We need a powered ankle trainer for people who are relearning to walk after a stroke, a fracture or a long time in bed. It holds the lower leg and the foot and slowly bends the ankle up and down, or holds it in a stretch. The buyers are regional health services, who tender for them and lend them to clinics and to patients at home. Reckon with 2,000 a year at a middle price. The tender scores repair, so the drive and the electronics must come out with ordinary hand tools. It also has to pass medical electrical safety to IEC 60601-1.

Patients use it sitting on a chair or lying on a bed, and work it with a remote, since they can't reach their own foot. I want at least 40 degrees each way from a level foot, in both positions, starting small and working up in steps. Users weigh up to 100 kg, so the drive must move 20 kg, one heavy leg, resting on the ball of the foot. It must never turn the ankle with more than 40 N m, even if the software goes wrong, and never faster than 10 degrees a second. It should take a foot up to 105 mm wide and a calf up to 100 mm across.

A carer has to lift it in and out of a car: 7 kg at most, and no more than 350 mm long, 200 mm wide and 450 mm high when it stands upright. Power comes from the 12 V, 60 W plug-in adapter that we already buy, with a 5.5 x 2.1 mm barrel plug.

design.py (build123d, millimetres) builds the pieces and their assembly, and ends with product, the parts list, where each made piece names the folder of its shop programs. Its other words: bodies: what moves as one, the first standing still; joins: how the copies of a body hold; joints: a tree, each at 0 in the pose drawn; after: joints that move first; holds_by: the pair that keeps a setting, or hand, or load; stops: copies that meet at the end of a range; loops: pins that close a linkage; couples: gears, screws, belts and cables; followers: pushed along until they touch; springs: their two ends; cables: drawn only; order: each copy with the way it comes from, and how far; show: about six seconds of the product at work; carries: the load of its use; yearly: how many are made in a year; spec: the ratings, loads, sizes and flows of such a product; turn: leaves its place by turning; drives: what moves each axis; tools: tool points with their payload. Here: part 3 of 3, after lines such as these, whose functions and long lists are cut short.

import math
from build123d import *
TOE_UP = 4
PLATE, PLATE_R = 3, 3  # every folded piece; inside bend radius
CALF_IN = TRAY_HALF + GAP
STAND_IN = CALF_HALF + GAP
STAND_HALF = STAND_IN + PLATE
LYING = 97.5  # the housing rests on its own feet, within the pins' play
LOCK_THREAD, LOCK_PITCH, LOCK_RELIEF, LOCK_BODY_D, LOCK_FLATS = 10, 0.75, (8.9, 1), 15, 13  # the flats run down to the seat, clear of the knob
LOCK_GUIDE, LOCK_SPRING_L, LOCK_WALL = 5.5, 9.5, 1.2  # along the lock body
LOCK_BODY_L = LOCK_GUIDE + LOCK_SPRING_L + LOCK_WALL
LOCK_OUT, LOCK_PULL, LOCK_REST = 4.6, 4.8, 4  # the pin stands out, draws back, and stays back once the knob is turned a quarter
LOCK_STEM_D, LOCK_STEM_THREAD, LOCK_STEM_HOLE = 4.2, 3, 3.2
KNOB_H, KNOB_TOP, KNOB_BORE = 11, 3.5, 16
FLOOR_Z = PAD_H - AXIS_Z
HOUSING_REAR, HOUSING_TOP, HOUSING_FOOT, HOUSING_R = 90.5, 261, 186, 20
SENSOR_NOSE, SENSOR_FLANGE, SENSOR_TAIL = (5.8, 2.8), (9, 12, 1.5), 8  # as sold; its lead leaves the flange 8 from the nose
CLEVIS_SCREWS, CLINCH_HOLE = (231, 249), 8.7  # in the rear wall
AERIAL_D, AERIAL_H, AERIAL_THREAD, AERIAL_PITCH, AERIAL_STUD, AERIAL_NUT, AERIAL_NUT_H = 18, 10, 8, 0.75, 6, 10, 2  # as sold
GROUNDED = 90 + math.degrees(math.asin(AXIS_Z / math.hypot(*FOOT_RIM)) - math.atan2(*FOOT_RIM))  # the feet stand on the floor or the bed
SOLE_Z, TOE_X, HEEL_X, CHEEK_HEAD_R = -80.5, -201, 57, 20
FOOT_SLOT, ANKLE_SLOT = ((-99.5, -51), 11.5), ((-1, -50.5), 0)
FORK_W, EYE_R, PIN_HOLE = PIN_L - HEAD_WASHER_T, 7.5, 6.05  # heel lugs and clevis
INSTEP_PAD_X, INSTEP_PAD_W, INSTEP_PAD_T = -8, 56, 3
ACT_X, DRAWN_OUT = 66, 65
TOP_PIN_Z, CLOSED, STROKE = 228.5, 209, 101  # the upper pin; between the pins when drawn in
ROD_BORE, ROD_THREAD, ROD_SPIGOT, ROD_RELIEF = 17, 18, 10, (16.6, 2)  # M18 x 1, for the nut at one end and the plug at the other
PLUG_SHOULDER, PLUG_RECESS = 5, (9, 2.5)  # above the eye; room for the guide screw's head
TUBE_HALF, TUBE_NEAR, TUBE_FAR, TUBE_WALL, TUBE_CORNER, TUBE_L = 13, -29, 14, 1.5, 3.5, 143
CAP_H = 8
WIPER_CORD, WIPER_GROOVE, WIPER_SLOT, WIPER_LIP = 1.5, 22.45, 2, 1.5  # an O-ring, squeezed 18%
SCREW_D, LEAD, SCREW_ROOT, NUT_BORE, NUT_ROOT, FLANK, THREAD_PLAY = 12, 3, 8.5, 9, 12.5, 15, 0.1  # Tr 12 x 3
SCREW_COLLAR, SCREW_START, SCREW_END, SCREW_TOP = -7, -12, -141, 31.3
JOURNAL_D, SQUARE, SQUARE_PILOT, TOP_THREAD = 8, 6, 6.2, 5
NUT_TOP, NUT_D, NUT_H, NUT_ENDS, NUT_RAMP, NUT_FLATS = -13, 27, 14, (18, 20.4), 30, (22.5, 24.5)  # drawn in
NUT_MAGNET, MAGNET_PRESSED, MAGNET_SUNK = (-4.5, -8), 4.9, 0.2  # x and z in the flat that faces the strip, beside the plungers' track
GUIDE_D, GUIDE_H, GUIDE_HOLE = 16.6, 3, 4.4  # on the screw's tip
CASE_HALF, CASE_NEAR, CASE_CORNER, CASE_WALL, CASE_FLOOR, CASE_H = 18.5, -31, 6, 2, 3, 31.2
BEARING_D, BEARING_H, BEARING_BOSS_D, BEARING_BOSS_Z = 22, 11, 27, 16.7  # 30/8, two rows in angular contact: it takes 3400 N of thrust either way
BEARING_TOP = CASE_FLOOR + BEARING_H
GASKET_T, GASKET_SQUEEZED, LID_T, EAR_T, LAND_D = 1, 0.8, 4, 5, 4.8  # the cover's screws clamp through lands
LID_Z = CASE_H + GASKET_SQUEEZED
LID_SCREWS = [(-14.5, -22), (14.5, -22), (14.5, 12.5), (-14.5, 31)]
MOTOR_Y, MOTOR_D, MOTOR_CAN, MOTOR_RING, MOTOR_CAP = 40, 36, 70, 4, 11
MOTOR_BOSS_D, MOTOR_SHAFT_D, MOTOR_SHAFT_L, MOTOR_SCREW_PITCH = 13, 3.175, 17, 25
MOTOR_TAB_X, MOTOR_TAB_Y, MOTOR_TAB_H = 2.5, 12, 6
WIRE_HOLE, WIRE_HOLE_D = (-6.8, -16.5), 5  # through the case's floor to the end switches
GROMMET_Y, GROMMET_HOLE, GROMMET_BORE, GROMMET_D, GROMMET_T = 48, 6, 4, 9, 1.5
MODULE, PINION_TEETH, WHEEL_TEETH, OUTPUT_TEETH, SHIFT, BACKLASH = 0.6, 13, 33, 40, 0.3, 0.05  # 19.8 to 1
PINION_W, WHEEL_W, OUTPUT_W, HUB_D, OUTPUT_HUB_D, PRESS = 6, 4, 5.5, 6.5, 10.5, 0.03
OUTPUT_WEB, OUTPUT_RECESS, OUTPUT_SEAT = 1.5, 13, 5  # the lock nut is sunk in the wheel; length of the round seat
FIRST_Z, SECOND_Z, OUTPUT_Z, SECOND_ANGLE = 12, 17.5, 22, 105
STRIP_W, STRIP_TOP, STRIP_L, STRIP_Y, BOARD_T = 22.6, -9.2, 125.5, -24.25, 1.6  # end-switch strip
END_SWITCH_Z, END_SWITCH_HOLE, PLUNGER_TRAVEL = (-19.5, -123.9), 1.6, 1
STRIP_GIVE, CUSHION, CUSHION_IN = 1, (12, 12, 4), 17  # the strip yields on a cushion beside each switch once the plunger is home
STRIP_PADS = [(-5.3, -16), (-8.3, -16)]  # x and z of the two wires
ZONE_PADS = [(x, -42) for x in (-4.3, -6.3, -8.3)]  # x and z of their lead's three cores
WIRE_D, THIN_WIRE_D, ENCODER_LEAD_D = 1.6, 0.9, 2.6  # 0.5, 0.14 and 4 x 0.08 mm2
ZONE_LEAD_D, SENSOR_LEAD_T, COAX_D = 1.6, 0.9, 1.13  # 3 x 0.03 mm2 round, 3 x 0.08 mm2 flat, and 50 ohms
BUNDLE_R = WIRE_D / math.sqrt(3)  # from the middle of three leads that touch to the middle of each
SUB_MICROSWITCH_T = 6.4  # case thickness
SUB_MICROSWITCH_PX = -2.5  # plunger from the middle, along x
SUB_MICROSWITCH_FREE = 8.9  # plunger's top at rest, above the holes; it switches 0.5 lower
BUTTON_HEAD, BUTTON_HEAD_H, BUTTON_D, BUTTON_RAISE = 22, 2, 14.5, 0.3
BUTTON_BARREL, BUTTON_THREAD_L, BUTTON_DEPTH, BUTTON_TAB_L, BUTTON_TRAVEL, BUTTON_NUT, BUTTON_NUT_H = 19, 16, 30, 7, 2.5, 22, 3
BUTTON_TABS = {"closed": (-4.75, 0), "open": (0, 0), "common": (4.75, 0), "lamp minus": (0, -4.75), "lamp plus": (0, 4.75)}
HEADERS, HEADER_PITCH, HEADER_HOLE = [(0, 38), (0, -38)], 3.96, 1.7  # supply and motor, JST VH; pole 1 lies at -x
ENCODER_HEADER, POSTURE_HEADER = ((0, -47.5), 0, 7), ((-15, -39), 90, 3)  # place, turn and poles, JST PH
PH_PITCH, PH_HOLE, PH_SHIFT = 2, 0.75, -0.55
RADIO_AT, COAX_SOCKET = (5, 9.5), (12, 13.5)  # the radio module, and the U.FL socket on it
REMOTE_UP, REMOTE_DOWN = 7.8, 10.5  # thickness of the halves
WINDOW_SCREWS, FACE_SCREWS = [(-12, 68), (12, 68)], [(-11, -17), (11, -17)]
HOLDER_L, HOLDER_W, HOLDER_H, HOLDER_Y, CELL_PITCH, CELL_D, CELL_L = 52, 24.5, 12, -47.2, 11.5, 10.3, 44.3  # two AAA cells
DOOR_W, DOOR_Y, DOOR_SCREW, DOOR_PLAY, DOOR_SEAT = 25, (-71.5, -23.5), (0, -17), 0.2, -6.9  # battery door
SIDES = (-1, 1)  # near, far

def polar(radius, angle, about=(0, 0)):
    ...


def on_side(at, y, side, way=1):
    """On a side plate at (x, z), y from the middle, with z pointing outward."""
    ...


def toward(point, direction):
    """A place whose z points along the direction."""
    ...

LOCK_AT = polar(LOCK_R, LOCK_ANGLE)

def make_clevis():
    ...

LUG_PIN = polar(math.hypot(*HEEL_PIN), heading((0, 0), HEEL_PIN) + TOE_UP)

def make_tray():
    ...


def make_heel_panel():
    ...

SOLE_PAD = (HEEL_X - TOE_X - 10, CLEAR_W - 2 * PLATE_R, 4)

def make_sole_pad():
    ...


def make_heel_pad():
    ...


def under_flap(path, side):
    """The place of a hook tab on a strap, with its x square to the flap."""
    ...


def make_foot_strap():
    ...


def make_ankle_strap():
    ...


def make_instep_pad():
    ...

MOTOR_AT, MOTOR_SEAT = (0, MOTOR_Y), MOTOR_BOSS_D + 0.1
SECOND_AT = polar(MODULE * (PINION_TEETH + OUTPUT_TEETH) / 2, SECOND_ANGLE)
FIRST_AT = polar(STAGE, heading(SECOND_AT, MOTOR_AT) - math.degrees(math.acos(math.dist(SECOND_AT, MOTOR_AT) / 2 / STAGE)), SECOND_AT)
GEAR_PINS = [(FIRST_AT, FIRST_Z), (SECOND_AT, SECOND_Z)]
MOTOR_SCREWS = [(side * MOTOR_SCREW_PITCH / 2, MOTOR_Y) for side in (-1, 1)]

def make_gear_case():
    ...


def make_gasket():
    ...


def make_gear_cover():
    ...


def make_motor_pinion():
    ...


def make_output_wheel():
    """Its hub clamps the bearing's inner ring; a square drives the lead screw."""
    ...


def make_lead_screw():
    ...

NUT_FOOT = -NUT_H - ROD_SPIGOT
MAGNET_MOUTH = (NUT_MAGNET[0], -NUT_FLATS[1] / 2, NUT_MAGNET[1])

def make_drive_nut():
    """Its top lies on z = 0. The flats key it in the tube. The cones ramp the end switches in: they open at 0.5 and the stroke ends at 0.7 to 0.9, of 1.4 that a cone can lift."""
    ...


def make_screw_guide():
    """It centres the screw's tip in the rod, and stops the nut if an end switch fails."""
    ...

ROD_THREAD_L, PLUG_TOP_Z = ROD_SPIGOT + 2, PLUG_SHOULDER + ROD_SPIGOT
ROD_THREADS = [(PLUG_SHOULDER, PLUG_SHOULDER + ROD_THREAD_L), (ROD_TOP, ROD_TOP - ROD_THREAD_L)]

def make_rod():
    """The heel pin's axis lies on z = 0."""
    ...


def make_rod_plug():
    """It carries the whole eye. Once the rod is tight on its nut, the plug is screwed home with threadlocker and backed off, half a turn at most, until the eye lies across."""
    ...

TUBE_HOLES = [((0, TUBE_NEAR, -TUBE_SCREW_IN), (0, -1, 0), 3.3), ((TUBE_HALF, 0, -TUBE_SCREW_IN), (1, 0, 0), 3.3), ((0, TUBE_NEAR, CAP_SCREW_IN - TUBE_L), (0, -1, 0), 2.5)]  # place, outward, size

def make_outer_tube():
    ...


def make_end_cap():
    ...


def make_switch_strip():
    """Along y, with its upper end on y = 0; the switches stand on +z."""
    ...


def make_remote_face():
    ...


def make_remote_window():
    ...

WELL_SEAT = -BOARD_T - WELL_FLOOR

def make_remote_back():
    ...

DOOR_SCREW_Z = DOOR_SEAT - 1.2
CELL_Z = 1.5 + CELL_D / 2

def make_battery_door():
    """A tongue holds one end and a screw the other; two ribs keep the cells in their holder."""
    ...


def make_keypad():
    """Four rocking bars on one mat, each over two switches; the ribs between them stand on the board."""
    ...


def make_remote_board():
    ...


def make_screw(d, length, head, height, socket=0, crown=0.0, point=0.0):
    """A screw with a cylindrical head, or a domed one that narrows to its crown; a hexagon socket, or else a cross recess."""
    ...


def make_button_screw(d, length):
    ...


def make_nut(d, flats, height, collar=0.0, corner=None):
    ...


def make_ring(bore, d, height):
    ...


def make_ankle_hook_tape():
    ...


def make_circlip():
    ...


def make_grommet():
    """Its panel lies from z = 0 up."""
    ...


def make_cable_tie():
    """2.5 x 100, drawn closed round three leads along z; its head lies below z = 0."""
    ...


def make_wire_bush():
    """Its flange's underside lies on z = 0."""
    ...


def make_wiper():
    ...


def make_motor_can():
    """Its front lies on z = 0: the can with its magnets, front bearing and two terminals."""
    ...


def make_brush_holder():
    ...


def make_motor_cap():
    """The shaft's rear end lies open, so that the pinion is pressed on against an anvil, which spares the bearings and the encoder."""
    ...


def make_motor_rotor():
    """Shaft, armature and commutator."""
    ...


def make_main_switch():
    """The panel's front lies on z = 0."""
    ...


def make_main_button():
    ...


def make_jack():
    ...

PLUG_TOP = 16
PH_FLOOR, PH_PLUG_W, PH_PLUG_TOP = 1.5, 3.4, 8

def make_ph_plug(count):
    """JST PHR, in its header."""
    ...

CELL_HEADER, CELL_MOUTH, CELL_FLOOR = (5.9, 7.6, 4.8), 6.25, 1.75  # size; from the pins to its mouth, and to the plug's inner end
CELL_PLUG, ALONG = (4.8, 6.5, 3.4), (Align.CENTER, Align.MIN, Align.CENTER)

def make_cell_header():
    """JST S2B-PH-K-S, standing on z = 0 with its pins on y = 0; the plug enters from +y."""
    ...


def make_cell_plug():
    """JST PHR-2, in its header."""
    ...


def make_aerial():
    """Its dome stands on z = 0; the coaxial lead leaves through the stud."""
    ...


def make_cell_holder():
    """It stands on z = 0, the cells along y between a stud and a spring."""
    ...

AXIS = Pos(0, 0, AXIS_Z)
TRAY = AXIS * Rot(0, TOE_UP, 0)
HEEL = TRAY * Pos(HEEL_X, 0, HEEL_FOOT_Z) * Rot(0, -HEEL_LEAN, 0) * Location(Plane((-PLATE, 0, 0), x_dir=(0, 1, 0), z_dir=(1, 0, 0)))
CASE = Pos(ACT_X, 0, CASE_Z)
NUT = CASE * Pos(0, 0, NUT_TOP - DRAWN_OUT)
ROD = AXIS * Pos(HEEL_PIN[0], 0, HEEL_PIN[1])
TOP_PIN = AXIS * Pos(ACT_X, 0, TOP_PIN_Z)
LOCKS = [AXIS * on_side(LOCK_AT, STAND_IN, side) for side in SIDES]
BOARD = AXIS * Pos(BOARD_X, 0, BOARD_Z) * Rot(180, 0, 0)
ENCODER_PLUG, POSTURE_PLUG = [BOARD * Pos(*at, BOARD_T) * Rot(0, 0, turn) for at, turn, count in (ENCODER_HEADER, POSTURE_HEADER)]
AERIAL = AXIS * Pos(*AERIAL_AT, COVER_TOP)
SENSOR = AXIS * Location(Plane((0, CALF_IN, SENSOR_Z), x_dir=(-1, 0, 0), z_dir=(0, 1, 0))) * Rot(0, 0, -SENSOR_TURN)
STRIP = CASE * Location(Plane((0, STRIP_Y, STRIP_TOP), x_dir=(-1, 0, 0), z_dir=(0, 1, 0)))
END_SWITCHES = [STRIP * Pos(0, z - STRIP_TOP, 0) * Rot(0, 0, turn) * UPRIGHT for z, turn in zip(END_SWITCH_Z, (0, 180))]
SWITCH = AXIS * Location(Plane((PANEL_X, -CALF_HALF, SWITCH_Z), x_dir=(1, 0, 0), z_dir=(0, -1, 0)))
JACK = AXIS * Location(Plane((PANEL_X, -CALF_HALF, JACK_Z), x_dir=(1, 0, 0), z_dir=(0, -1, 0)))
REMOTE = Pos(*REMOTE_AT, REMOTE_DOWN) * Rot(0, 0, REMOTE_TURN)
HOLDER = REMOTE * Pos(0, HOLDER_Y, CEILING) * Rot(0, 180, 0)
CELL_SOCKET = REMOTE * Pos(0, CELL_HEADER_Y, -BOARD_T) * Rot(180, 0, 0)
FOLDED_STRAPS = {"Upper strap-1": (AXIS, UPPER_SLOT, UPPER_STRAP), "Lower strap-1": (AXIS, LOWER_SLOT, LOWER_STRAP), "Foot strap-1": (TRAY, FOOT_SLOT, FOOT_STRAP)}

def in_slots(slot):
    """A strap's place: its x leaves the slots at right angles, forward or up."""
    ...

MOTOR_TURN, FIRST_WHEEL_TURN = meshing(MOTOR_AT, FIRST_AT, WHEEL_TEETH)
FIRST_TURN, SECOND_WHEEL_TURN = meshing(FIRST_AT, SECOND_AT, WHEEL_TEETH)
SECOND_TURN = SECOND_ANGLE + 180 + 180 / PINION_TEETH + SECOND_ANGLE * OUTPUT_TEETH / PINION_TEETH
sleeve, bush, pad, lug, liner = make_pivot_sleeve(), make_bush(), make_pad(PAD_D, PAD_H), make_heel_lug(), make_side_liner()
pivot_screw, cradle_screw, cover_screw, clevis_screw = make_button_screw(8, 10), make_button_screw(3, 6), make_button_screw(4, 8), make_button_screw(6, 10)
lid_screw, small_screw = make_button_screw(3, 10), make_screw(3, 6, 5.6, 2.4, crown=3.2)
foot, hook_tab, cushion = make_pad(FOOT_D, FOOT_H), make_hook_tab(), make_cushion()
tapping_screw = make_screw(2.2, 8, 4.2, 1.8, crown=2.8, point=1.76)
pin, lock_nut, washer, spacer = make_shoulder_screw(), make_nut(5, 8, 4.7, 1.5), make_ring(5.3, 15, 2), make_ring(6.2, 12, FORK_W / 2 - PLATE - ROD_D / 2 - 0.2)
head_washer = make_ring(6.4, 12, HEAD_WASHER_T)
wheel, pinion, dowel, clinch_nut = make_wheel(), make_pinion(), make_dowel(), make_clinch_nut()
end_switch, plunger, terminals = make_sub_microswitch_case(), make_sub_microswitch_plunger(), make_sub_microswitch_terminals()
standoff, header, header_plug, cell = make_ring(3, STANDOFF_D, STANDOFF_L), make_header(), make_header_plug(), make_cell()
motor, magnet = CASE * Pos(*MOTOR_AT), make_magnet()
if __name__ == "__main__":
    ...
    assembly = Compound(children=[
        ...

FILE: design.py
        POSTURE_PLUG * make_ph_plug(POSTURE_HEADER[2]),  # Posture plug-1
        AERIAL * make_aerial(),  # Aerial-1
        AERIAL * Pos(0, 0, -PLATE - AERIAL_NUT_H) * make_nut(AERIAL_THREAD, AERIAL_NUT, AERIAL_NUT_H, corner=0.3),  # Aerial nut-1
        SWITCH * make_main_switch(),  # Main switch-1
        SWITCH * make_main_button(),  # Main button-1
        SWITCH * Pos(0, 0, -PLATE - BUTTON_NUT_H) * make_nut(BUTTON_BARREL, BUTTON_NUT, BUTTON_NUT_H, corner=0.5),  # Switch nut-1
        JACK * make_jack(),  # Power socket-1
        JACK * Pos(0, 0, -PLATE - 4) * make_nut(8, 13, 4),  # Socket nut-1
        TOP_PIN * make_clevis(),  # Clevis-1
        *[AXIS * toward((HOUSING_REAR, 0, z), (1, 0, 0)) * clevis_screw for z in CLEVIS_SCREWS],  # Clevis screw
        *[AXIS * toward((HOUSING_REAR - PLATE - PLATE, 0, z), (-1, 0, 0)) * clinch_nut for z in CLEVIS_SCREWS],  # Clinch nut
        *[eye * toward((0, FORK_W / 2, 0), (0, -1, 0)) * pin for eye in (TOP_PIN, ROD)],  # Eye pin
        *[eye * on_side((0, 0), FORK_W / 2, -1) * head_washer for eye in (TOP_PIN, ROD)],  # Head washer
        *[eye * toward((0, FORK_W / 2, 0), (0, 1, 0)) * washer for eye in (TOP_PIN, ROD)],  # Pin washer
        *[eye * toward((0, FORK_W / 2 + 2, 0), (0, 1, 0)) * lock_nut for eye in (TOP_PIN, ROD)],  # Pin nut
        *[eye * on_side((0, 0), FORK_W / 2 - PLATE, side, -1) * spacer for eye in (TOP_PIN, ROD) for side in SIDES],  # Eye spacer
        TRAY * make_tray(),  # Tray-1
        HEEL * make_heel_panel(),  # Heel panel-1
        HEEL * make_heel_pad(),  # Heel pad-1
        *[TRAY * Pos(LUG_PIN[0], y, LUG_PIN[1]) * Rot(90, 0, 0) * lug for y in (PLATE - FORK_W / 2, FORK_W / 2)],  # Heel lug
        TRAY * Pos(TOE_X + 3 + SOLE_PAD[0] / 2, 0, SOLE_Z + PLATE) * make_sole_pad(),  # Sole pad-1
        TRAY * in_slots(FOOT_SLOT) * make_foot_strap(),  # Foot strap-1
        TRAY * in_slots(ANKLE_SLOT) * make_ankle_strap(),  # Ankle strap-1
        TRAY * Pos(INSTEP_PAD_X, 0, 0) * in_slots(ANKLE_SLOT) * make_instep_pad(),  # Instep pad-1
        *[link * in_slots(slot) * under_flap(path, side) * hook_tab for link, slot, path in FOLDED_STRAPS.values() for side in SIDES],  # Hook tab
        TRAY * in_slots(ANKLE_SLOT) * make_ankle_hook_tape(),  # Ankle hook tape-1
        CASE * make_gear_case(),  # Gear case-1
        CASE * Pos(0, 0, LID_Z - GASKET_T) * make_gasket(),  # Gasket-1
        CASE * Pos(0, 0, LID_Z) * make_gear_cover(),  # Gear cover-1
        *[CASE * Pos(x, y, LID_Z + LID_T) * lid_screw for x, y in LID_SCREWS],  # Gear cover screw
        CASE * Pos(0, GROMMET_Y, LID_Z) * make_grommet(),  # Grommet-1
        CASE * Pos(0, GROMMET_Y, LID_Z - GROMMET_T) * make_cable_tie(),  # Cable tie-1
        CASE * Pos(*WIRE_HOLE, CASE_FLOOR) * make_wire_bush(),  # Wire bush-1
        motor * make_motor_can(),  # Motor can-1
        motor * make_brush_holder(),  # Motor brush holder-1
        motor * make_motor_cap(),  # Motor end cap-1
        motor * make_motor_rotor(),  # Motor rotor-1
        *[CASE * Pos(x, y, CASE_FLOOR) * small_screw for x, y in MOTOR_SCREWS],  # Motor screw
        motor * Pos(0, 0, MOTOR_SHAFT_L - PINION_W) * Rot(0, 0, MOTOR_TURN) * make_motor_pinion(),  # Motor pinion-1
        *[CASE * Pos(*at, 1) * dowel for at, z in GEAR_PINS],  # Gear pin
        *[CASE * Pos(*at, z) * Rot(0, 0, turn) * wheel for (at, z), turn in zip(GEAR_PINS, (FIRST_WHEEL_TURN, SECOND_WHEEL_TURN))],  # Wheel

        *[CASE * Pos(*at, z) * Rot(0, 0, turn) * pinion for (at, z), turn in zip(GEAR_PINS, (FIRST_TURN, SECOND_TURN))],  # Pinion
        CASE * Pos(0, 0, OUTPUT_Z) * make_output_wheel(),  # Output wheel-1
        CASE * Pos(0, 0, OUTPUT_Z + OUTPUT_WEB) * make_ring(5.3, 10, 1),  # Wheel washer-1
        CASE * Pos(0, 0, OUTPUT_Z + OUTPUT_WEB + 1) * lock_nut,  # Wheel nut-1
        CASE * Pos(0, 0, CASE_FLOOR) * make_ring(JOURNAL_D, 12.5, BEARING_H),  # Bearing inner ring-1
        CASE * Pos(0, 0, CASE_FLOOR) * make_ring(12.6, BEARING_D, BEARING_H),  # Bearing outer ring-1
        CASE * Pos(0, 0, BEARING_TOP) * make_circlip(),  # Circlip-1
        CASE * make_lead_screw(),  # Lead screw-1
        CASE * Pos(0, 0, SCREW_END) * make_screw_guide(),  # Screw guide-1
        CASE * toward((0, 0, SCREW_END - GUIDE_H), (0, 0, -1)) * make_button_screw(4, 10),  # Guide screw-1
        NUT * make_drive_nut(),  # Drive nut-1
        NUT * toward(MAGNET_MOUTH, (0, 1, 0)) * Pos(0, 0, MAGNET_SUNK) * magnet,  # Zone magnet-1
        ROD * make_rod(),  # Rod-1
        ROD * make_rod_plug(),  # Rod plug-1
        CASE * make_outer_tube(),  # Outer tube-1
        *[CASE * toward(at, way) * small_screw for at, way, d in TUBE_HOLES[:2]],  # Tube screw
        CASE * Pos(0, 0, -TUBE_L) * make_end_cap(),  # End cap-1
        CASE * toward(*TUBE_HOLES[2][:2]) * tapping_screw,  # Cap screw-1
        CASE * Pos(0, 0, WIPER_LIP + WIPER_SLOT / 2 - TUBE_L - CAP_H) * make_wiper(),  # Wiper-1
        STRIP * make_switch_strip(),  # Switch strip-1
        *[STRIP * Pos(0, z - STRIP_TOP + side * CUSHION_IN, 0) * cushion for z, side in zip(END_SWITCH_Z, SIDES)],  # Strip cushion
        *[place * end_switch for place in END_SWITCHES],  # End switch
        *[place * plunger for place in END_SWITCHES],  # End switch plunger
        *[place * terminals for place in END_SWITCHES],  # End switch terminals
        REMOTE * make_remote_back(),  # Remote back-1
        REMOTE * make_remote_face(),  # Remote face-1
        REMOTE * make_remote_window(),  # Remote window-1
        REMOTE * make_keypad(),  # Keypad-1
        REMOTE * Pos(0, 0, -BOARD_T) * make_remote_board(),  # Remote board-1
        CELL_SOCKET * make_cell_header(),  # Cell header-1
        CELL_SOCKET * make_cell_plug(),  # Cell plug-1
        *[REMOTE * toward((x, y, WELL_SEAT), (0, 0, -1)) * tapping_screw for x, y in WINDOW_SCREWS + FACE_SCREWS],  # Remote screw
        REMOTE * make_battery_door(),  # Battery door-1
        REMOTE * toward((*DOOR_SCREW, DOOR_SCREW_Z), (0, 0, -1)) * make_screw(2.2, 6, 4.2, 1.8, crown=2.8, point=1.76),  # Door screw-1
        HOLDER * make_cell_holder(),  # Cell holder-1
        *[HOLDER * toward((side * CELL_PITCH / 2, side * CELL_L / 2, CELL_Z), (0, -side, 0)) * cell for side in SIDES],  # Cell
    ])


# ======== Product
def made(folder, material, finish, **more):
    return {"folder": folder, "material": material, "finish": finish, **more}


def unit(name, material, finish, grams, **more):
    return {"bought": name, "material": material, "finish": finish, "grams": grams, **more}


def thread(male, d, pitch, start, end):
    return {"male": male, "d": d, "pitch": pitch, "from": list(start), "to": list(end)}


def copies(name, count, first=1):
    return [f"{name}-{k}" for k in range(first, first + count)]


def spot(place, x=0.0, y=0.0, z=0.0):
    return list((place * Pos(x, y, z)).position)


def aim(place, way):
    return list((Location((0, 0, 0), place.orientation) * Pos(Vector(way).normalized())).position)


def put(names, way=None, travel=None, **more):
    return {"put": [names] if isinstance(names, str) else names, **({"from": list(way), "travel": travel} if way else {}), **more}


def group(name, *steps):
    return {"group": name, "steps": list(steps)}


def lead(colour, *points, d=WIRE_D):
    """A wire. Each point is a body, a place, and in that place a spot and the way the wire runs."""
    return {"d": d, "finish": f"{colour} plastic", "through": [[body, spot(place, *at), aim(place, way)] for body, place, at, way in points]}


def hanging(x, z, depth):
    """The points of a service loop that hangs between cradle and gear case: down by the far wall, and up again toward the board."""
    r, middle, (out, down) = 8, 52, polar(1, 245)
    at = lambda along, y: (x + along * out, y, z + along * down)
    return [*[("calf", AXIS, at(along, middle + r), (out, 0, down)) for along in (0, depth)], ("calf", AXIS, at(depth + r, middle), NY),
            *[("calf", AXIS, at(along, middle - r), (-out, 0, -down)) for along in (depth, 0)]]


def along_case(z):
    """The points of a lead that runs round the bearing's boss and behind the fence, toward the motor."""
    return [("actuator", CASE, (x, y, z), way) for x, y, way in ((-11.5, -11.5, (-1, 1.3, 0)), (-14.9, 0, Y), (-9.8, 22, Y), (-9.8, 34, Y))]


STEEL, WHITE, BLUE, BLACK = "mild steel S235", "#f7f7f5 paint", "#1743b4 foam", "#0c0c0e fabric"
MOTOR = "brushed permanent-magnet DC motor 36 x 85, 12 V, 4000 rpm, 0.07 N m, 3.5 A, 30 W, clockwise on its shaft with plus at the marked terminal, with a two-channel Hall encoder in its end cap, 3.3 V"
BEARING = "double-row angular contact ball bearing 30/8-2RS, 8 x 22 x 11, C 5.2 kN, C0 2.6 kN"
ENCODER_CONNECTOR = "JST PH connector, 7 poles, 2 A: header B7B-PH-K and plug PHR-7"
POSTURE_CONNECTOR = "JST PH connector, 3 poles, 2 A: header B3B-PH-K and plug PHR-3"
CELL_CONNECTOR = "JST PH connector, 2 poles, 2 A: side-entry header S2B-PH-K-S and plug PHR-2"
PUSH_BUTTON = "panel push button 19 mm, latching, flush, 5 A, lit 12 V"
MICROSWITCH = "subminiature microswitch 20 x 10 x 6.4, 5 A 250 V, PCB"
X, Y, Z, NX, NY, NZ = (1, 0, 0), (0, 1, 0), (0, 0, 1), (-1, 0, 0), (0, -1, 0), (0, 0, -1)
LEAN_FORWARD = TOE_UP + math.degrees(math.asin(-(FLOOR_Z + PLATE) / math.hypot(TOE_X, SOLE_Z)) - math.atan(SOLE_Z / TOE_X))  # until the toe meets the stand's floor
LOCK_NAMES = ("near lock", "far lock")
each_lock = lambda **moves: {f"{name}.{move}": value for name in LOCK_NAMES for move, value in moves.items()}
RECLINED = {"posture": LYING}  # upright, the controller ends the stretch before the toe nears the stand
HOOK_TABS = [(f"Hook tab-{2 * k + n}", strap) for k, strap in enumerate(FOLDED_STRAPS) for n in (1, 2)] + [("Ankle hook tape-1", "Ankle strap-1")]
JACK_PLUS, JACK_MINUS, PLUG_MOUTH = (0, 3, -13), (0, -3, -13), BOARD_T + PLUG_TOP - 2
SWITCH_TAB = {name: (*at, -BUTTON_DEPTH - BUTTON_TAB_L) for name, at in BUTTON_TABS.items()}
THROUGH_GROMMET = [[("actuator", CASE, (*polar(BUNDLE_R, angle, (0, GROMMET_Y)), z), Z) for z in (LID_Z - 7, LID_Z + LID_T)] for angle in (150, 30, 270)]  # red, black, zones
THROUGH_BUSH = [("actuator", CASE, (*polar(BUNDLE_R, angle, WIRE_HOLE), CASE_FLOOR / 2), Z) for angle in (290, 170, 50)]  # red, blue, zones
SUPPLY_POLES, MOTOR_POLES = [[(x + side * HEADER_PITCH / 2, y, PLUG_MOUTH) for side in SIDES] for x, y in HEADERS]
STRIP_ENDS = [(x, STRIP_Y + BOARD_T + WIRE_D / 2, z) for x, z in STRIP_PADS]
ENCODER_Z, ENCODER_WAY = -MOTOR_CAN - MOTOR_RING - MOTOR_CAP / 2, (MOTOR_Y + CASE_HALF + CALF_IN) / 2
MOTOR_PLUS, MOTOR_MINUS = [(side * MOTOR_TAB_X, MOTOR_Y + MOTOR_TAB_Y, MOTOR_TAB_H) for side in SIDES]
UNDER_LINER = CALF_IN - SENSOR_LEAD_T / 2

product = {
    "name": "Powered ankle rehabilitation trainer with remote",
    "yearly": 2000,
    "pieces": {
        "Stand": made("stand", STEEL, WHITE, threads=[thread(False, LOCK_THREAD, LOCK_PITCH, *[(LOCK_AT[0], side * y, LOCK_AT[1]) for y in (STAND_HALF, STAND_IN)]) for side in SIDES]),
        "Calf frame": made("calf_frame", STEEL, WHITE),
        "Cradle": made("cradle", STEEL, WHITE),
        "Top cover": made("top_cover", STEEL, WHITE),
        "Clevis": made("clevis", STEEL, WHITE),
        "Tray": made("tray", STEEL, WHITE),
        "Heel panel": made("heel_panel", STEEL, WHITE),
        "Heel lug": made("heel_lug", STEEL, WHITE),
        "Pivot sleeve": made("pivot_sleeve", "stainless steel 303", "stainless steel"),
        "Lock body": made("lock_body", "stainless steel 303", "stainless steel", threads=[thread(True, LOCK_THREAD, LOCK_PITCH, (0, 0, 0), (0, 0, PLATE))]),
        "Lock pin": made("lock_pin", "stainless steel 420", "stainless steel", threads=[thread(True, LOCK_STEM_THREAD, 0.5, (0, 0, LOCK_BODY_L), (0, 0, LOCK_BODY_L + KNOB_TOP))]),
        "Lock spring": made("lock_spring", "stainless steel 304", "stainless steel"),
        "Lock knob": made("lock_knob", "aluminium 6061-T6", "black paint", threads=[thread(False, LOCK_STEM_THREAD, 0.5, (0, 0, 0), (0, 0, KNOB_TOP))]),
        "Side liner": made("side_liner", "foam", BLUE),
        "Cradle liner": made("cradle_liner", "foam", BLUE),
        "Sole pad": made("sole_pad", "foam", BLUE),
        "Heel pad": made("heel_pad", "foam", "#9a9a9e foam"),
        "Instep pad": made("instep_pad", "foam", "#0c0c0e foam"),
        "Upper strap": made("upper_strap", "fabric", BLACK),
        "Lower strap": made("lower_strap", "fabric", BLACK),
        "Foot strap": made("foot_strap", "fabric", BLACK),
        "Ankle strap": made("ankle_strap", "fabric", BLACK),
        "Achilles band": made("achilles_band", "fabric", BLACK),
        "Gear case": made("gear_case", "aluminium A380", "aluminium"),
        "Gear cover": made("gear_cover", "aluminium A380", "aluminium"),
        "Gasket": made("gasket", "rubber NBR", "black rubber"),
        "Motor pinion": made("motor_pinion", "brass C360", "brass"),
        "Wheel": made("wheel", "alloy steel 42CrMo4", "blackened steel"),
        "Pinion": made("pinion", "case-hardening steel 16MnCr5", "steel"),
        "Output wheel": made("output_wheel", "alloy steel 42CrMo4", "blackened steel"),
        "Lead screw": made("lead_screw", "steel C45", "blackened steel"),
        "Screw guide": made("screw_guide", "acetal (POM)", "white plastic"),
        "Drive nut": made("drive_nut", "acetal (POM)", "white plastic", threads=[thread(True, ROD_THREAD, 1, (0, 0, NUT_FOOT), (0, 0, -NUT_H - ROD_RELIEF[1]))]),
        "Rod": made("rod", "stainless steel 304", "stainless steel", threads=[thread(False, ROD_THREAD, 1, (0, 0, mouth), (0, 0, end)) for mouth, end in ROD_THREADS]),
        "Rod plug": made("rod_plug", "aluminium 6061-T6", "aluminium", threads=[thread(True, ROD_THREAD, 1, (0, 0, PLUG_TOP_Z), (0, 0, PLUG_SHOULDER + ROD_RELIEF[1]))]),
        "Outer tube": made("outer_tube", "aluminium 6063-T6", "aluminium"),
        "End cap": made("end_cap", "PA6-GF30", "black plastic"),
        "Switch strip": made("switch_strip", "FR4", "green"),
        "Main board": made("main_board", "FR4", "green"),
        "Remote board": made("remote_board", "FR4", "green"),
        "Remote back": made("remote_back", "ABS", "white plastic"),
        "Remote face": made("remote_face", "ABS", "white plastic"),
        "Battery door": made("battery_door", "ABS", "white plastic"),
        "Remote window": made("remote_window", "PC", "#08080c plastic"),
        "Keypad": made("keypad", "silicone", "#eeeeec rubber"),
        # Threadlocker holds the pivot, motor and guide screws, the rod's plug, and the locks' bodies and knobs; it isn't listed as a join
        "Rubber pad": {"bought": "FOOT 12x1.5"},
        "Housing foot": {"bought": "FOOT 20x5"},
        "Pivot screw": {"bought": "ISO7380 M8x10", "finish": "stainless steel"},
        "Cradle screw": {"bought": "ISO7380 M3x6", "finish": "stainless steel"},
        "Band screw": {"bought": "ISO7380 M3x6", "finish": "stainless steel"},
        "Cover screw": {"bought": "ISO7380 M4x8", "finish": "stainless steel"},
        "Clevis screw": {"bought": "ISO7380 M6x10", "finish": "stainless steel"},
        "Board screw": {"bought": "ISO7045 M3x6"},
        "Motor screw": {"bought": "ISO7045 M3x6"},
        "Tube screw": {"bought": "ISO7045 M3x6"},
        "Gear cover screw": {"bought": "ISO7380 M3x10"},
        "Guide screw": {"bought": "ISO7380 M4x10"},
        "Cap screw": {"bought": "TAPPING 2.2x8"},
        "Remote screw": {"bought": "TAPPING 2.2x8"},
        "Door screw": {"bought": "TAPPING 2.2x6"},
        "Wheel washer": {"bought": "ISO7089 M5"},
        "Head washer": {"bought": "ISO7089 M6"},
        "Pin nut": {"bought": "ISO7040 M5"},
        "Wheel nut": {"bought": "ISO7040 M5"},
        "Socket nut": {"bought": "ISO4035 M8x1"},
        "Clinch nut": {"bought": "CLINCH M6"},
        "Standoff": {"bought": "STANDOFF M3x8"},
        "Wiper": {"bought": "ORING 20x1.5", "material": "rubber NBR"},
        "Posture magnet": {"bought": "MAGNET 5x3"},
        "Zone magnet": {"bought": "MAGNET 5x3"},
        "Cell": {"bought": "CELL AAA"},
        "Bearing inner ring": unit(BEARING, "bearing steel 100Cr6", "ground steel", 6),
        "Bearing outer ring": unit(BEARING, "bearing steel 100Cr6", "ground steel", 14),
        "Hook tab": unit("hook tape for hook-and-loop fastening, sew-on, 38 wide, cut to 40", "fabric", BLACK, 0.5),
        "Ankle hook tape": unit("hook tape for hook-and-loop fastening, sew-on, 38 wide, cut to 75", "fabric", BLACK, 0.95),
        "Strip cushion": unit("self-adhesive cellular rubber pad 12 x 12 x 4, CR", "foam", "black foam", 0.1),
        "Pivot bush": unit("flanged plain bush 16 x 18 x 4, flange 24, plastic", "filled pa6 with solid lubricant", "white plastic", 0.6),
        "Lock shim": unit("shim ring 10 x 16 x 1, steel, DIN 988", "steel", "zinc steel", 0.95),
        "Eye pin": unit("shoulder screw 6 x 40, M5, ISO 7379, 12.9", "alloy steel 12.9", "dark steel", 12.6, threads=[thread(True, 5, 0.8, (0, 0, -2.4), (0, 0, -9.5))]),
        "Gear pin": unit("hardened dowel pin 3 m6 x 30, steel, ISO 8734", "hardened steel, 60 HRC", "ground steel", 1.66),
        "Pin washer": unit("thick washer 5.3 x 15 x 2, DIN 7349", "steel", "zinc steel", 2.4),
        "Eye spacer": unit("round spacer M6 x 6, bore 6.2, outside 12, nylon", "pa6", "white plastic", 0.57),
        "Circlip": unit("bore circlip DIN 472 22 x 1, groove 23 x 1.1", "spring steel", "blackened spring steel", 1, flexible=True),
        "Grommet": unit("rubber grommet for a 6 mm hole, 6 x 4, 1.5 mm panel", "rubber", "black rubber", 0.23, flexible=True),
        "Cable tie": unit("nylon zip tie, 2.5 wide, drawn closed and cut off", "pa66", "white plastic", 0.15),
        "Wire bush": unit("nylon cable bushing for a 5 mm hole, bore 4, 3 mm panel", "pa6", "white plastic", 0.03),
        "Motor can": unit(MOTOR, "steel", "zinc steel", 190, threads=[thread(False, 3, 0.5, (x, 0, 0), (x, 0, -4)) for x, y in MOTOR_SCREWS]),
        "Motor brush holder": unit(MOTOR, "pa6", "black plastic", 6),
        "Motor end cap": unit(MOTOR, "aluminium", "aluminium", 12),
        "Motor rotor": unit(MOTOR, "steel", "copper", 125),
        "End switch": unit(MICROSWITCH, "pbt", "black plastic", 1.3),
        "End switch plunger": unit(MICROSWITCH, "pbt", "red plastic", 0.02),
        "End switch terminals": unit(MICROSWITCH, "brass", "silver-plated", 0.066),
        "Main switch": unit(PUSH_BUTTON, "stainless steel 304", "black paint", 21.6, threads=[thread(True, BUTTON_BARREL, 1, (0, 0, 0), (0, 0, -BUTTON_THREAD_L))]),
        "Main button": unit(PUSH_BUTTON, "pc", "#0aa878 plastic", 0.6),
        "Switch nut": unit("panel nut M19 x 1, 22 across flats", "nickel brass", "nickel", 4.2, threads=[thread(False, BUTTON_BARREL, 1, (0, 0, 0), (0, 0, BUTTON_NUT_H))]),
        "Power socket": unit("DC power jack 5.5 x 2.1 for a panel, plated brass body M8 x 1, 12 V 5 A", "brass", "chrome", 2.5, threads=[thread(True, 8, 1, (0, 0, 0), (0, 0, -8))]),
        "Header": unit("JST VH connector, 2 poles, 10 A: header B2P-VH and plug VHR-2N", "pa6", "white plastic", 0.6),
        "Header plug": unit("JST VH connector, 2 poles, 10 A: header B2P-VH and plug VHR-2N", "pa6", "white plastic", 0.9),
        "Encoder header": unit(ENCODER_CONNECTOR, "pa6", "white plastic", 0.35),
        "Encoder plug": unit(ENCODER_CONNECTOR, "pa6", "white plastic", 0.35),
        "Posture header": unit(POSTURE_CONNECTOR, "pa6", "white plastic", 0.15),
        "Posture plug": unit(POSTURE_CONNECTOR, "pa6", "white plastic", 0.15),
        "Posture sensor": unit("linear Hall sensor, 3.3 V, 7.5 mV/mT, in a flanged nylon case, with a flat three-core lead", "pa6", "black plastic", 2),
        "Aerial": unit("dome aerial 2.4 GHz for a metal panel, 18 x 10, stud M8 x 0.75, with a coaxial lead and U.FL plug", "abs", "white plastic", 5,
                       threads=[thread(True, AERIAL_THREAD, AERIAL_PITCH, (0, 0, 0), (0, 0, -AERIAL_STUD))]),
        "Aerial nut": unit("thin panel nut M8x0.75, hexagon 10, 2 thick, brass", "brass", "nickel", 0.69, threads=[thread(False, AERIAL_THREAD, AERIAL_PITCH, (0, 0, 0), (0, 0, AERIAL_NUT_H))]),
        "Cell header": unit(CELL_CONNECTOR, "pa6", "white plastic", 0.25),
        "Cell plug": unit(CELL_CONNECTOR, "pa6", "white plastic", 0.15),
        "Cell holder": unit("battery holder 2 x AAA, 52 x 24.5 x 12, with spring contacts and leads, 3 V", "black plastic", "black plastic", 5.5),
    },
    "bodies": {
        "stand": ["Stand-1"],
        **{name: [f"Lock pin-{k}", f"Lock knob-{k}"] for k, name in enumerate(LOCK_NAMES, 1)},
        "calf": ["Calf frame-1", *copies("Pivot bush", 2), *copies("Housing foot", 2), "Cradle-1", *copies("Cradle screw", 4), "Cradle liner-1", *copies("Side liner", 2), "Achilles band-1",
                 *copies("Band screw", 4), "Upper strap-1", "Lower strap-1", *copies("Hook tab", 4), "Top cover-1", *copies("Cover screw", 2), *copies("Standoff", 4), "Main board-1", *copies("Board screw", 4),
                 *copies("Header", 2), *copies("Header plug", 2), "Encoder header-1", "Encoder plug-1", "Posture header-1", "Posture plug-1", "Posture sensor-1", "Aerial-1", "Aerial nut-1",
                 "Main switch-1", "Switch nut-1", "Power socket-1", "Socket nut-1", "Clevis-1", *copies("Clinch nut", 2), *copies("Clevis screw", 2),
                 "Eye pin-1", "Head washer-1", "Pin washer-1", "Pin nut-1", *copies("Eye spacer", 2)],
        "tray": ["Tray-1", *copies("Pivot bush", 2, 3), "Heel panel-1", *copies("Heel lug", 2), "Sole pad-1", "Heel pad-1", "Foot strap-1", *copies("Hook tab", 2, 5), "Ankle strap-1", "Ankle hook tape-1", "Instep pad-1",
                 "Eye pin-2", "Head washer-2", "Pin washer-2", "Pin nut-2", *copies("Eye spacer", 2, 3)],
        "actuator": ["Gear case-1", "Gasket-1", "Gear cover-1", *copies("Gear cover screw", 4), "Grommet-1", "Cable tie-1", "Wire bush-1", "Motor can-1", "Motor brush holder-1", "Motor end cap-1", *copies("Motor screw", 2),
                     *copies("Gear pin", 2), "Bearing outer ring-1", "Circlip-1", "Outer tube-1", *copies("Tube screw", 2), "End cap-1", "Cap screw-1", "Wiper-1",
                     "Switch strip-1", *copies("End switch", 2), *copies("End switch terminals", 2), *copies("Strip cushion", 2)],
        "rod": ["Rod-1", "Rod plug-1", "Drive nut-1", "Zone magnet-1"],
        "lead screw": ["Lead screw-1", "Output wheel-1", "Wheel washer-1", "Wheel nut-1", "Bearing inner ring-1", "Screw guide-1", "Guide screw-1"],
        "second gear": ["Wheel-2", "Pinion-2"],
        "first gear": ["Wheel-1", "Pinion-1"],
        "rotor": ["Motor rotor-1", "Motor pinion-1"],
        "main button": ["Main button-1"],
        "upper plunger": ["End switch plunger-1"],
        "lower plunger": ["End switch plunger-2"],
    },
    "joins": [
        *[[pad, "Stand-1", "glue"] for pad in copies("Rubber pad", 4)],
        *[[foot, "Calf frame-1", "glue"] for foot in copies("Housing foot", 2)],
        *[[magnet, "Stand-1", "glue"] for magnet in copies("Posture magnet", 2)],
        ["Posture sensor-1", "Calf frame-1", "glue"], ["Zone magnet-1", "Drive nut-1", "press"],
        *[[cushion, "Switch strip-1", "glue"] for cushion in copies("Strip cushion", 2)],
        # Bushes, bearing rings (k5 and N7) and the wire bush have their interference as sold, and standoffs and nuts are clinched; they are drawn at nominal size
        *[[bush, plate, "press"] for bush, plate in zip(copies("Pivot bush", 4), ["Calf frame-1"] * 2 + ["Tray-1"] * 2)],
        ["Heel panel-1", "Tray-1", "weld"],  # MAG fillets
        *[[lug, "Heel panel-1", "weld"] for lug in copies("Heel lug", 2)],
        *[[liner, "Calf frame-1", "glue"] for liner in copies("Side liner", 2)],
        ["Cradle liner-1", "Cradle-1", "glue"], ["Sole pad-1", "Tray-1", "glue"], ["Heel pad-1", "Heel panel-1", "glue"], ["Instep pad-1", "Ankle strap-1", "sew"],
        # Each strap is wound round the bars of its slots, and closed by the hook tape that is sewn to it
        *[[tab, strap, "sew"] for tab, strap in HOOK_TABS],
        ["Upper strap-1", "Calf frame-1", "tie"], ["Lower strap-1", "Calf frame-1", "tie"], ["Foot strap-1", "Tray-1", "tie"], ["Ankle strap-1", "Tray-1", "tie"],
        *[[standoff, "Top cover-1", "press"] for standoff in copies("Standoff", 4)],
        *[[nut, "Clevis-1", "press"] for nut in copies("Clinch nut", 2)],
        *[[header, "Main board-1", "solder"] for header in (*copies("Header", 2), "Encoder header-1", "Posture header-1")],
        *[[pin, "Gear case-1", "press"] for pin in copies("Gear pin", 2)],
        ["Wheel-1", "Pinion-1", "press"], ["Wheel-2", "Pinion-2", "press"], ["Motor pinion-1", "Motor rotor-1", "press"],
        ["Bearing outer ring-1", "Gear case-1", "press"], ["Bearing inner ring-1", "Lead screw-1", "press"],
        ["Wire bush-1", "Gear case-1", "press"],
        *[[pins, "Switch strip-1", "solder"] for pins in copies("End switch terminals", 2)],
        ["Cell holder-1", "Remote face-1", "glue"],
        ["Cell header-1", "Remote board-1", "solder"],
    ],
    "joints": [
        # One hand holds the calf frame while the other parks each lock in turn: pull, a quarter turn, let go
        *[{"name": name, "type": "turn-slide", "on": "stand", "moves": name, "at": spot(lock), "axis": aim(lock, Z), "range": {"slide": [0, LOCK_PULL], "turn": [0, 360]}, "after": {f"{name}.slide": LOCK_PULL}}
          for name, lock in zip(LOCK_NAMES, LOCKS)],
        # Both pins hold the posture, half each; the near one is named
        {"name": "posture", "type": "hinge", "on": "stand", "moves": "calf", "at": spot(AXIS), "axis": Y, "range": [-LEAN_FORWARD, GROUNDED], "after": each_lock(slide=LOCK_PULL), "holds_by": ["Lock pin-1", "Calf frame-1"]},
        {"name": "ankle", "type": "hinge", "on": "calf", "moves": "tray", "at": spot(AXIS), "axis": Y, "range": [-45 - TOE_UP, 46 - TOE_UP], "after": RECLINED},
        # The loop holds the swing between -4 and 9; it has no stop of its own and is listed without a range
        {"name": "swing", "type": "hinge", "on": "calf", "moves": "actuator", "at": spot(TOP_PIN), "axis": Y},
        {"name": "stroke", "type": "slide", "on": "actuator", "moves": "rod", "at": spot(ROD), "axis": NZ, "range": [-DRAWN_OUT, STROKE - DRAWN_OUT], "after": RECLINED},
        {"name": "lead screw", "type": "hinge", "on": "actuator", "moves": "lead screw", "at": spot(CASE, z=CASE_FLOOR + BEARING_H / 2), "axis": Z},
        {"name": "second gear", "type": "hinge", "on": "actuator", "moves": "second gear", "at": spot(CASE, *SECOND_AT, SECOND_Z + WHEEL_W), "axis": Z},
        {"name": "first gear", "type": "hinge", "on": "actuator", "moves": "first gear", "at": spot(CASE, *FIRST_AT, FIRST_Z + WHEEL_W), "axis": Z},
        {"name": "rotor", "type": "hinge", "on": "actuator", "moves": "rotor", "at": spot(CASE, *MOTOR_AT), "axis": Z},
        {"name": "main button", "type": "slide", "on": "calf", "moves": "main button", "at": spot(SWITCH, z=BUTTON_HEAD_H), "axis": Y, "range": [0, BUTTON_TRAVEL]},
        *[{"name": name, "type": "slide", "on": "actuator", "moves": name, "at": spot(place, SUB_MICROSWITCH_PX, SUB_MICROSWITCH_FREE, SUB_MICROSWITCH_T / 2), "axis": NY, "range": [0, PLUNGER_TRAVEL]}
          for name, place in zip(("upper plunger", "lower plunger"), END_SWITCHES)],
    ],
    "stops": [
        {"joint": "posture", "at": -LEAN_FORWARD, "between": ["Tray-1", "Stand-1"]},
        *[{"joint": f"{name}.slide", "at": at, "between": [f"{piece}-{k}", f"Lock body-{k}"]} for k, name in enumerate(LOCK_NAMES, 1) for at, piece in ((0, "Lock knob"), (LOCK_PULL, "Lock pin"))],
    ],
    "loops": [{"between": ["rod", "tray"], "at": spot(ROD), "axis": Y}],
    "couples": [
        {"follows": "lead screw", "drive": "stroke", "ratio": 360 / LEAD, "between": ["Lead screw-1", "Drive nut-1"]},
        {"follows": "second gear", "drive": "lead screw", "ratio": -OUTPUT_TEETH / PINION_TEETH, "between": ["Pinion-2", "Output wheel-1"]},
        {"follows": "first gear", "drive": "second gear", "ratio": -WHEEL_TEETH / PINION_TEETH, "between": ["Pinion-1", "Wheel-2"]},
        {"follows": "rotor", "drive": "first gear", "ratio": -WHEEL_TEETH / PINION_TEETH, "between": ["Motor pinion-1", "Wheel-1"]},
    ],
    "followers": [{"joint": name, "between": [plunger, "Drive nut-1"], "toward": -1} for name, plunger in zip(("upper plunger", "lower plunger"), copies("End switch plunger", 2))],
    "springs": [{"copy": f"Lock spring-{k}", "from": [name, spot(lock, z=LOCK_GUIDE)], "to": ["stand", spot(lock, z=LOCK_GUIDE + LOCK_SPRING_L)]} for k, (name, lock) in enumerate(zip(LOCK_NAMES, LOCKS), 1)],
    # Screw, nut, gears and gear pins run in lithium grease, NLGI 2: the nut sees 0.04 MPa m/s under a leg of 5 kg and 0.28 at the most. The screw locks itself (friction 0.1), and once run in with the motor's drag.
    # A comparator chops the motor at 2.89 A, also at start and stall; 0.3 A of that turns the motor itself: 0.057 N m through 19.8 to 1 (86%) and a lead of 3 (46%) gives 940 N; 4000 rpm gives 10 mm/s.
    # The lever is 80 with the toes 30 down, 69 level and 31 fully up, so the strip's Hall switches bias that comparator directly: 426 N below level, then 503, 544, 609, 720 and 940 N.
    # That is 27 to 35 N m all along the stroke, whatever the controller does; a broken lead leaves 426 N. A trimmer, set against a load cell in the first and the last zone once the actuator is run in, takes out the thread's friction as it is then. A later fall from 0.1 to 0.05 turns 35 N m into 48: the force sensor that must stop this isn't drawn yet.
    "drives": [{"joint": "stroke", "by": ["Motor can-1", "Motor rotor-1"], "rated": 940, "peak": 940, "speed": 10}],
    # One leg of the heaviest user, bearing on the forefoot.
    "tools": [{"on": "Tray-1", "at": spot(TRAY, -100, 0, SOLE_Z + PLATE), "payload_kg": 20}],
    # Supply: 12 V, 5 A from a plug-in adapter, at the power socket. The main switch is the stop: it breaks plus ahead of the board, and so the motor.
    # Main board: 4 A fuse, then 12 V to the H-bridge (5.3 A, interlocked, and off while the controller is in reset) and 3.3 V, 1 A to radio controller, watchdog, encoder, zone switches and posture sensor.
    # Motor, 2.89 A at most: from the bridge by the second header. Plus on its pole 1 (red) runs through both end switches of 5 A to the motor's marked terminal, and drives the rod out.
    # The diode across each end switch blocks the current that drives the nut into it, and passes the one that backs it off.
    # Past its switch the nut has room to coast: 4.6 inward, where it meets the gear case before the heel lug can meet the cap, and 3.3 outward.
    # Encoder and zone switches: by a lead each to the third header, poles 1 to 4 and 5 to 7. The zone tells at any time whether the foot is above or below level, and the count is set anew
    # at level, at every start and on every upward stroke. If count and zone disagree by 4 mm, the drive stops. Once run in, the screw needs a motor brake, which isn't drawn yet.
    # The nine steps of intensity set the turning points, 5 to 45 degrees each way, from the first step at every start; an end switch that opens counts as one. The speed is held to 8 degrees a second.
    # Posture sensor: by its lead to the fourth header. It reads the stand's magnets, and the toe turns back 27 above the stand: at 40 degrees down over the north pole (sitting),
    # 45 over the south pole (lying), and 5 with no magnet or no signal (upright, or not locked).
    # If the controller hangs, the watchdog resets it within 0.3 s, and the drive stays off until it is started again.
    # Remote: two AAA cells, a 0.2 A fuse and a step-up to 3.3 V, 50 mA; its pause key stops the drive by radio. During a session it calls every 0.25 s, and the drive stops after 1 s without a call.
    "cables": [
        # socket plus to the switch
        lead("red", ("calf", JACK, JACK_PLUS, NZ), ("calf", JACK, (5, 9, -30), (0.2, 0.3, -1)), ("calf", SWITCH, (6, -8, -45), (0, 1, -0.2)), ("calf", SWITCH, SWITCH_TAB["common"], Z)),
        # switch to the board; every lead on the board has slack, so that the cover lifts 70 before they are unplugged
        lead("red", ("calf", SWITCH, SWITCH_TAB["open"], NZ), ("calf", SWITCH, (8, 3, -46), X), ("calf", SWITCH, (16, -4, -38), (0.2, -0.5, 1)), ("calf", SWITCH, (20, -12, -16), (1, 0, 1)),
             ("calf", SWITCH, (30, -8, -19), (0, 0.3, -1)), ("calf", SWITCH, (22, -4, -27), (-1, 0.4, -0.3)), ("calf", BOARD, SUPPLY_POLES[0], NZ)),
        # socket minus to the board
        lead("black", ("calf", JACK, JACK_MINUS, NZ), ("calf", JACK, (3, -11, -25), (1, -1.5, -0.3)), ("calf", JACK, (27, -20, -27), X), ("calf", JACK, (46, -4, -19), Y),
             ("calf", JACK, (41, 16, -28), (-0.2, 1, -0.3)), ("calf", JACK, (29, 22, -31), (-1, 0.3, 0)), ("calf", BOARD, SUPPLY_POLES[1], NZ)),
        # the switch's lamp
        lead("red", ("calf", SWITCH, SWITCH_TAB["open"], NZ), ("calf", SWITCH, (0, 3, -44), Y), ("calf", SWITCH, SWITCH_TAB["lamp plus"], Z), d=THIN_WIRE_D),
        lead("black", ("calf", JACK, JACK_MINUS, NZ), ("calf", JACK, (-1, 5, -30), (0, 0.5, -1)), ("calf", SWITCH, (0, -11, -42), Y), ("calf", SWITCH, SWITCH_TAB["lamp minus"], Z), d=THIN_WIRE_D),
        # end switches to pole 1 of the board
        lead("red", ("actuator", CASE, STRIP_ENDS[0], Z), THROUGH_BUSH[0], *along_case(9), ("actuator", CASE, (-7.5, 43, 12), (0.5, 1, 0.7)), *THROUGH_GROMMET[0],
             ("calf", AXIS, (58, 54, 225), (-1, 0.7, 0.2)), *hanging(45, 221, 14), ("calf", AXIS, (50, 40, 229), (0.7, -0.6, 1)), ("calf", BOARD, MOTOR_POLES[0], NZ)),
        # end switches to the motor's marked terminal
        lead("blue", ("actuator", CASE, STRIP_ENDS[1], Z), THROUGH_BUSH[1], *along_case(6.5), ("actuator", CASE, (-9, 44, 7), (0.2, 1, 0)), ("actuator", CASE, MOTOR_PLUS, (1, 0.5, -0.2))),
        # the motor's other terminal to pole 2
        lead("black", ("actuator", CASE, MOTOR_MINUS, Z), *THROUGH_GROMMET[1],
             ("calf", AXIS, (58, 55, 227), (-1, 0.6, 0.2)), *hanging(43, 222, 14), ("calf", AXIS, (52, 42, 230), (1, -0.5, 0.3)), ("calf", BOARD, MOTOR_POLES[1], NZ)),

        # zone switches to the board
        lead("grey", ("actuator", CASE, (ZONE_PADS[1][0], STRIP_Y + BOARD_T + ZONE_LEAD_D / 2, ZONE_PADS[1][1]), Z), ("actuator", CASE, (-6.5, -19, -16), (0, 0.1, 1)), THROUGH_BUSH[2],
             ("actuator", CASE, (-8, -13.8, 10), (-1, 1, 1.2)), *along_case(11.5)[1:], ("actuator", CASE, (-7, 42, 14.5), (0.6, 1, 0.7)), *THROUGH_GROMMET[2],
             ("calf", AXIS, (58, 53, 229), (-1, 0.8, 0.3)), *hanging(41, 223, 14), ("calf", AXIS, (52, 46, 234), (1, 0.3, 0.4)), ("calf", ENCODER_PLUG, (2 * PH_PITCH, 0, PH_PLUG_TOP), NZ), d=ZONE_LEAD_D),
        # encoder to the board, up the motor's far side
        lead("grey", ("actuator", CASE, (0, MOTOR_Y + MOTOR_D / 2, ENCODER_Z), (0, 1, 1)), ("actuator", CASE, (0, ENCODER_WAY, ENCODER_Z + 12), Z), ("actuator", CASE, (0, ENCODER_WAY, CASE_H), Z),
             ("calf", AXIS, (52, 61, 234), NX), *hanging(38, 224.5, 16), ("calf", ENCODER_PLUG, (-1.5 * PH_PITCH, 0, PH_PLUG_TOP), NZ), d=ENCODER_LEAD_D),
        # posture sensor to the board, under the far liner and behind the cradle
        lead("black", ("calf", SENSOR, (0, SENSOR_TAIL, -SENSOR_LEAD_T / 2), Y),
             *[("calf", AXIS, (x, UNDER_LINER, z), (run, 0, 1)) for x, z, run in ((-14, 58, -0.2), (-22, 105, -0.15), (-28, 148, 0), (-10, 166, 6), (12, 185, 0), (12, 222, 0))],
             ("calf", AXIS, (14, 58, 229), (0.4, -1, 0)), ("calf", AXIS, (16, 52, 222), NZ), ("calf", AXIS, (17, 51, 202), (0.2, -0.2, -1)), ("calf", AXIS, (25, 43, 193), (1, -1, 0)),
             ("calf", AXIS, (33, 37, 204), (0.2, 0, 1)), ("calf", POSTURE_PLUG, (0, 0, PH_PLUG_TOP), NZ), d=SENSOR_LEAD_T),
        # aerial to the radio module
        lead("black", ("calf", AERIAL, (0, 0, -AERIAL_STUD), NZ), ("calf", AXIS, (74, 25, 246), (-0.6, -1, 0)), ("calf", BOARD, (*COAX_SOCKET, BOARD_T + 2.5), (-0.6, 1, 0)), d=COAX_D),
        # cells to the remote's board
        *[lead(colour, ("stand", REMOTE, (side * CELL_PITCH / 2, HOLDER_Y + HOLDER_L / 2, -3.2), Y),
               ("stand", CELL_SOCKET, (side * PH_PITCH / 2, CELL_FLOOR + CELL_PLUG[1], CELL_HEADER[2] / 2), NY), d=THIN_WIRE_D)
          for colour, side in (("red", 1), ("black", -1))],
    ],
    "order": [
        group("motor", put(["Motor can-1", "Motor brush holder-1", "Motor end cap-1", "Motor rotor-1"]), put("Motor pinion-1", Z, 15)),
        group("strip", put("Switch strip-1"), *[put([f"End switch{part}-{k}" for part in ("", " plunger", " terminals")], Y, 10) for k in (1, 2)], put(copies("Strip cushion", 2), NY, 10)),
        group("tube", put("Outer tube-1"), put("@strip", Z, 145)),
        group("drive nut", put("Drive nut-1"), put("Zone magnet-1", NY, 10)),
        group("spindle", put("Lead screw-1"), put("@drive nut", NZ, 66, lead=LEAD, at=spot(CASE)), put("Screw guide-1", NZ, 10), put("Guide screw-1", NZ, 15), put("Rod-1", NZ, 70), put("Rod plug-1", NZ, 15)),
        *[group(name, put(f"Pinion-{k}"), put(f"Wheel-{k}", NZ, 10)) for k, name in ((1, "first gear"), (2, "second gear"))],
        group("cap", put("End cap-1"), put("Wiper-1", NZ, 10)),
        group("gear cover", put("Gear cover-1"), put("Grommet-1", Z, 10), put("Cable tie-1", NZ, 10)),
        group("clevis", put("Clevis-1"), put(copies("Clinch nut", 2), NX, 35)),
        *[group(name, put(f"Eye pin-{k}"), put(f"Head washer-{k}", Y, 55)) for k, name in ((1, "upper pin"), (2, "heel pin"))],
        group("actuator", put("Gear case-1"), put(["Bearing outer ring-1", "Bearing inner ring-1"], Z, 30), put("Circlip-1", Z, 25), put("Wire bush-1", Z, 30), put(copies("Gear pin", 2), Z, 30),
              put("@motor", NZ, 20), put(copies("Motor screw", 2), Z, 35), put("@tube", NZ, 15), put("Tube screw-1", NY, 10), put("Tube screw-2", X, 10),
              put("@spindle", NZ, 180, aside={"End switch plunger-2": [0, -PLUNGER_TRAVEL - STRIP_GIVE / 2, 0]}),
              put("@first gear", Z, 25), put("@second gear", Z, 20), put("Output wheel-1", Z, 20), put("Wheel washer-1", Z, 12), put("Wheel nut-1", Z, 10),
              put("@cap", NZ, 70), put("Cap screw-1", NY, 15), put("Gasket-1", Z, 10), put("@gear cover", Z, 20), put(copies("Gear cover screw", 4), Z, 15),
              put("@clevis", X, 40), put(copies("Eye spacer", 2), NX, 30), put("@upper pin", NY, 55), put("Pin washer-1", Y, 12), put("Pin nut-1", Y, 12)),
        group("tray", put("Tray-1"), put("Heel panel-1", aim(TRAY, Z), 60), put(copies("Heel lug", 2), X, 20), put("Pivot bush-3", NY, 10), put("Pivot bush-4", Y, 10), put("Sole pad-1", aim(TRAY, Z), 20),
              put("Heel pad-1", aim(TRAY, NX), 20)),
        *[group(name, put(f"Lock body-{k}"), put(f"Lock spring-{k}", aim(lock, NZ), 20), put(f"Lock pin-{k}", aim(lock, NZ), 25), put(f"Lock knob-{k}", aim(lock, Z), 15), put(f"Lock shim-{k}", aim(lock, NZ), 12))
          for k, (name, lock) in enumerate(zip(LOCK_NAMES, LOCKS), 1)],
        group("top cover", put("Top cover-1"), put(copies("Standoff", 4), Z, 12), put("Aerial-1", Z, 12), put("Aerial nut-1", NZ, 10), put("Main board-1", NZ, 10), put(copies("Board screw", 4), NZ, 10),
              *[put([f"Header-{k}", f"Header plug-{k}"], NZ, 10) for k in (1, 2)], *[put([f"{name} header-1", f"{name} plug-1"], NZ, 10) for name in ("Encoder", "Posture")]),
        group("calf frame", put("Calf frame-1"), put(copies("Housing foot", 2), X, 10), put("Pivot bush-1", NY, 10), put("Pivot bush-2", Y, 10), put(["Main switch-1", "Main button-1"], NY, 45), put("Switch nut-1", Y, 40), put("Power socket-1", NY, 20), put("Socket nut-1", Y, 15),
              put("@actuator", NX, 150), put(copies("Clevis screw", 2), X, 10), put("Cradle-1", NX, 100), put(copies("Cradle screw", 2), NY, 10), put(copies("Cradle screw", 2, 3), Y, 10),
              put("Posture sensor-1", NY, 10), put("Achilles band-1", NX, 60), put(copies("Band screw", 2), Y, 10), put(copies("Band screw", 2, 3), NY, 10)),
        group("remote board", put("Remote board-1"), put(["Cell header-1", "Cell plug-1"], NZ, 10)),
        group("remote top", put("Remote face-1"), put("Keypad-1", NZ, 15), put("Cell holder-1", NZ, 15)),
        group("remote", put("Remote back-1"), put("@remote board", Z, 10), put("@remote top", Z, 20), put("Remote window-1", Z, 10), put(copies("Remote screw", 4), NZ, 15), put(copies("Cell", 2), NZ, 20),
              put("Battery door-1", aim(REMOTE, (0, *polar(1, -15))), 60, turn={"at": spot(REMOTE, 0, DOOR_Y[0] - DOOR_PLAY, -REMOTE_DOWN), "axis": aim(REMOTE, NX), "angle": 15}), put("Door screw-1", NZ, 10)),
        put("Stand-1"), put(copies("Rubber pad", 4), NZ, 5), put(copies("Posture magnet", 2), Y, 10), put("@tray", Z, 160), put("@calf frame", Z, 120),
        put("Pivot sleeve-1", Y, 20), put("Pivot sleeve-2", NY, 20), put("Pivot screw-1", NY, 15), put("Pivot screw-2", Y, 15), put("@near lock", NY, 15), put("@far lock", Y, 15),
        put(copies("Eye spacer", 2, 3), X, 25), put("@heel pin", NY, 55), put("Pin washer-2", Y, 12), put("Pin nut-2", Y, 12),
        put("@top cover", Z, 35), put("Cover screw-1", NY, 10), put("Cover screw-2", Y, 10),
        put("Side liner-1", Y, 10), put("Side liner-2", NY, 10), put("Cradle liner-1", Z, 90),
        *[put(strap, in_place="threaded") for strap in ("Upper strap-1", "Lower strap-1", "Foot strap-1", "Ankle strap-1")], put("Instep pad-1", aim(TRAY, NX), 45),
        *[put(tab, Z, 45) for tab, strap in HOOK_TABS],
        put("@remote", Z, 30),
    ],
    "show": [*[{"move": each_lock(**move), "seconds": 0.15} for move in ({"slide": LOCK_PULL}, {"turn": 90}, {"slide": LOCK_REST})],
             {"move": RECLINED, "seconds": 1.3},
             *[{"move": each_lock(**move), "seconds": 0.15} for move in ({"slide": LOCK_PULL}, {"turn": 0}, {"slide": 0})], {"move": {"main button": BUTTON_TRAVEL}, "seconds": 0.2}, {"light": True, "seconds": 0.1},
             {"move": {"stroke": -DRAWN_OUT}, "seconds": 1.3}, {"move": {"stroke": STROKE - DRAWN_OUT}, "seconds": 2}, {"move": {"stroke": 0}, "seconds": 0.8}],
    "carries": [{"on": ["Tray-1"], "newtons": 1000}],
    "spec": {"size": [300, None, 400], "grams": 6200, "volts": 12, "watts": 60,
             "loads": [{"on": "Clevis-1", "newtons": 940, "way": Z, "at": spot(TOP_PIN)}, {"on": "Drive nut-1", "newtons": 940, "way": Z}]},
}
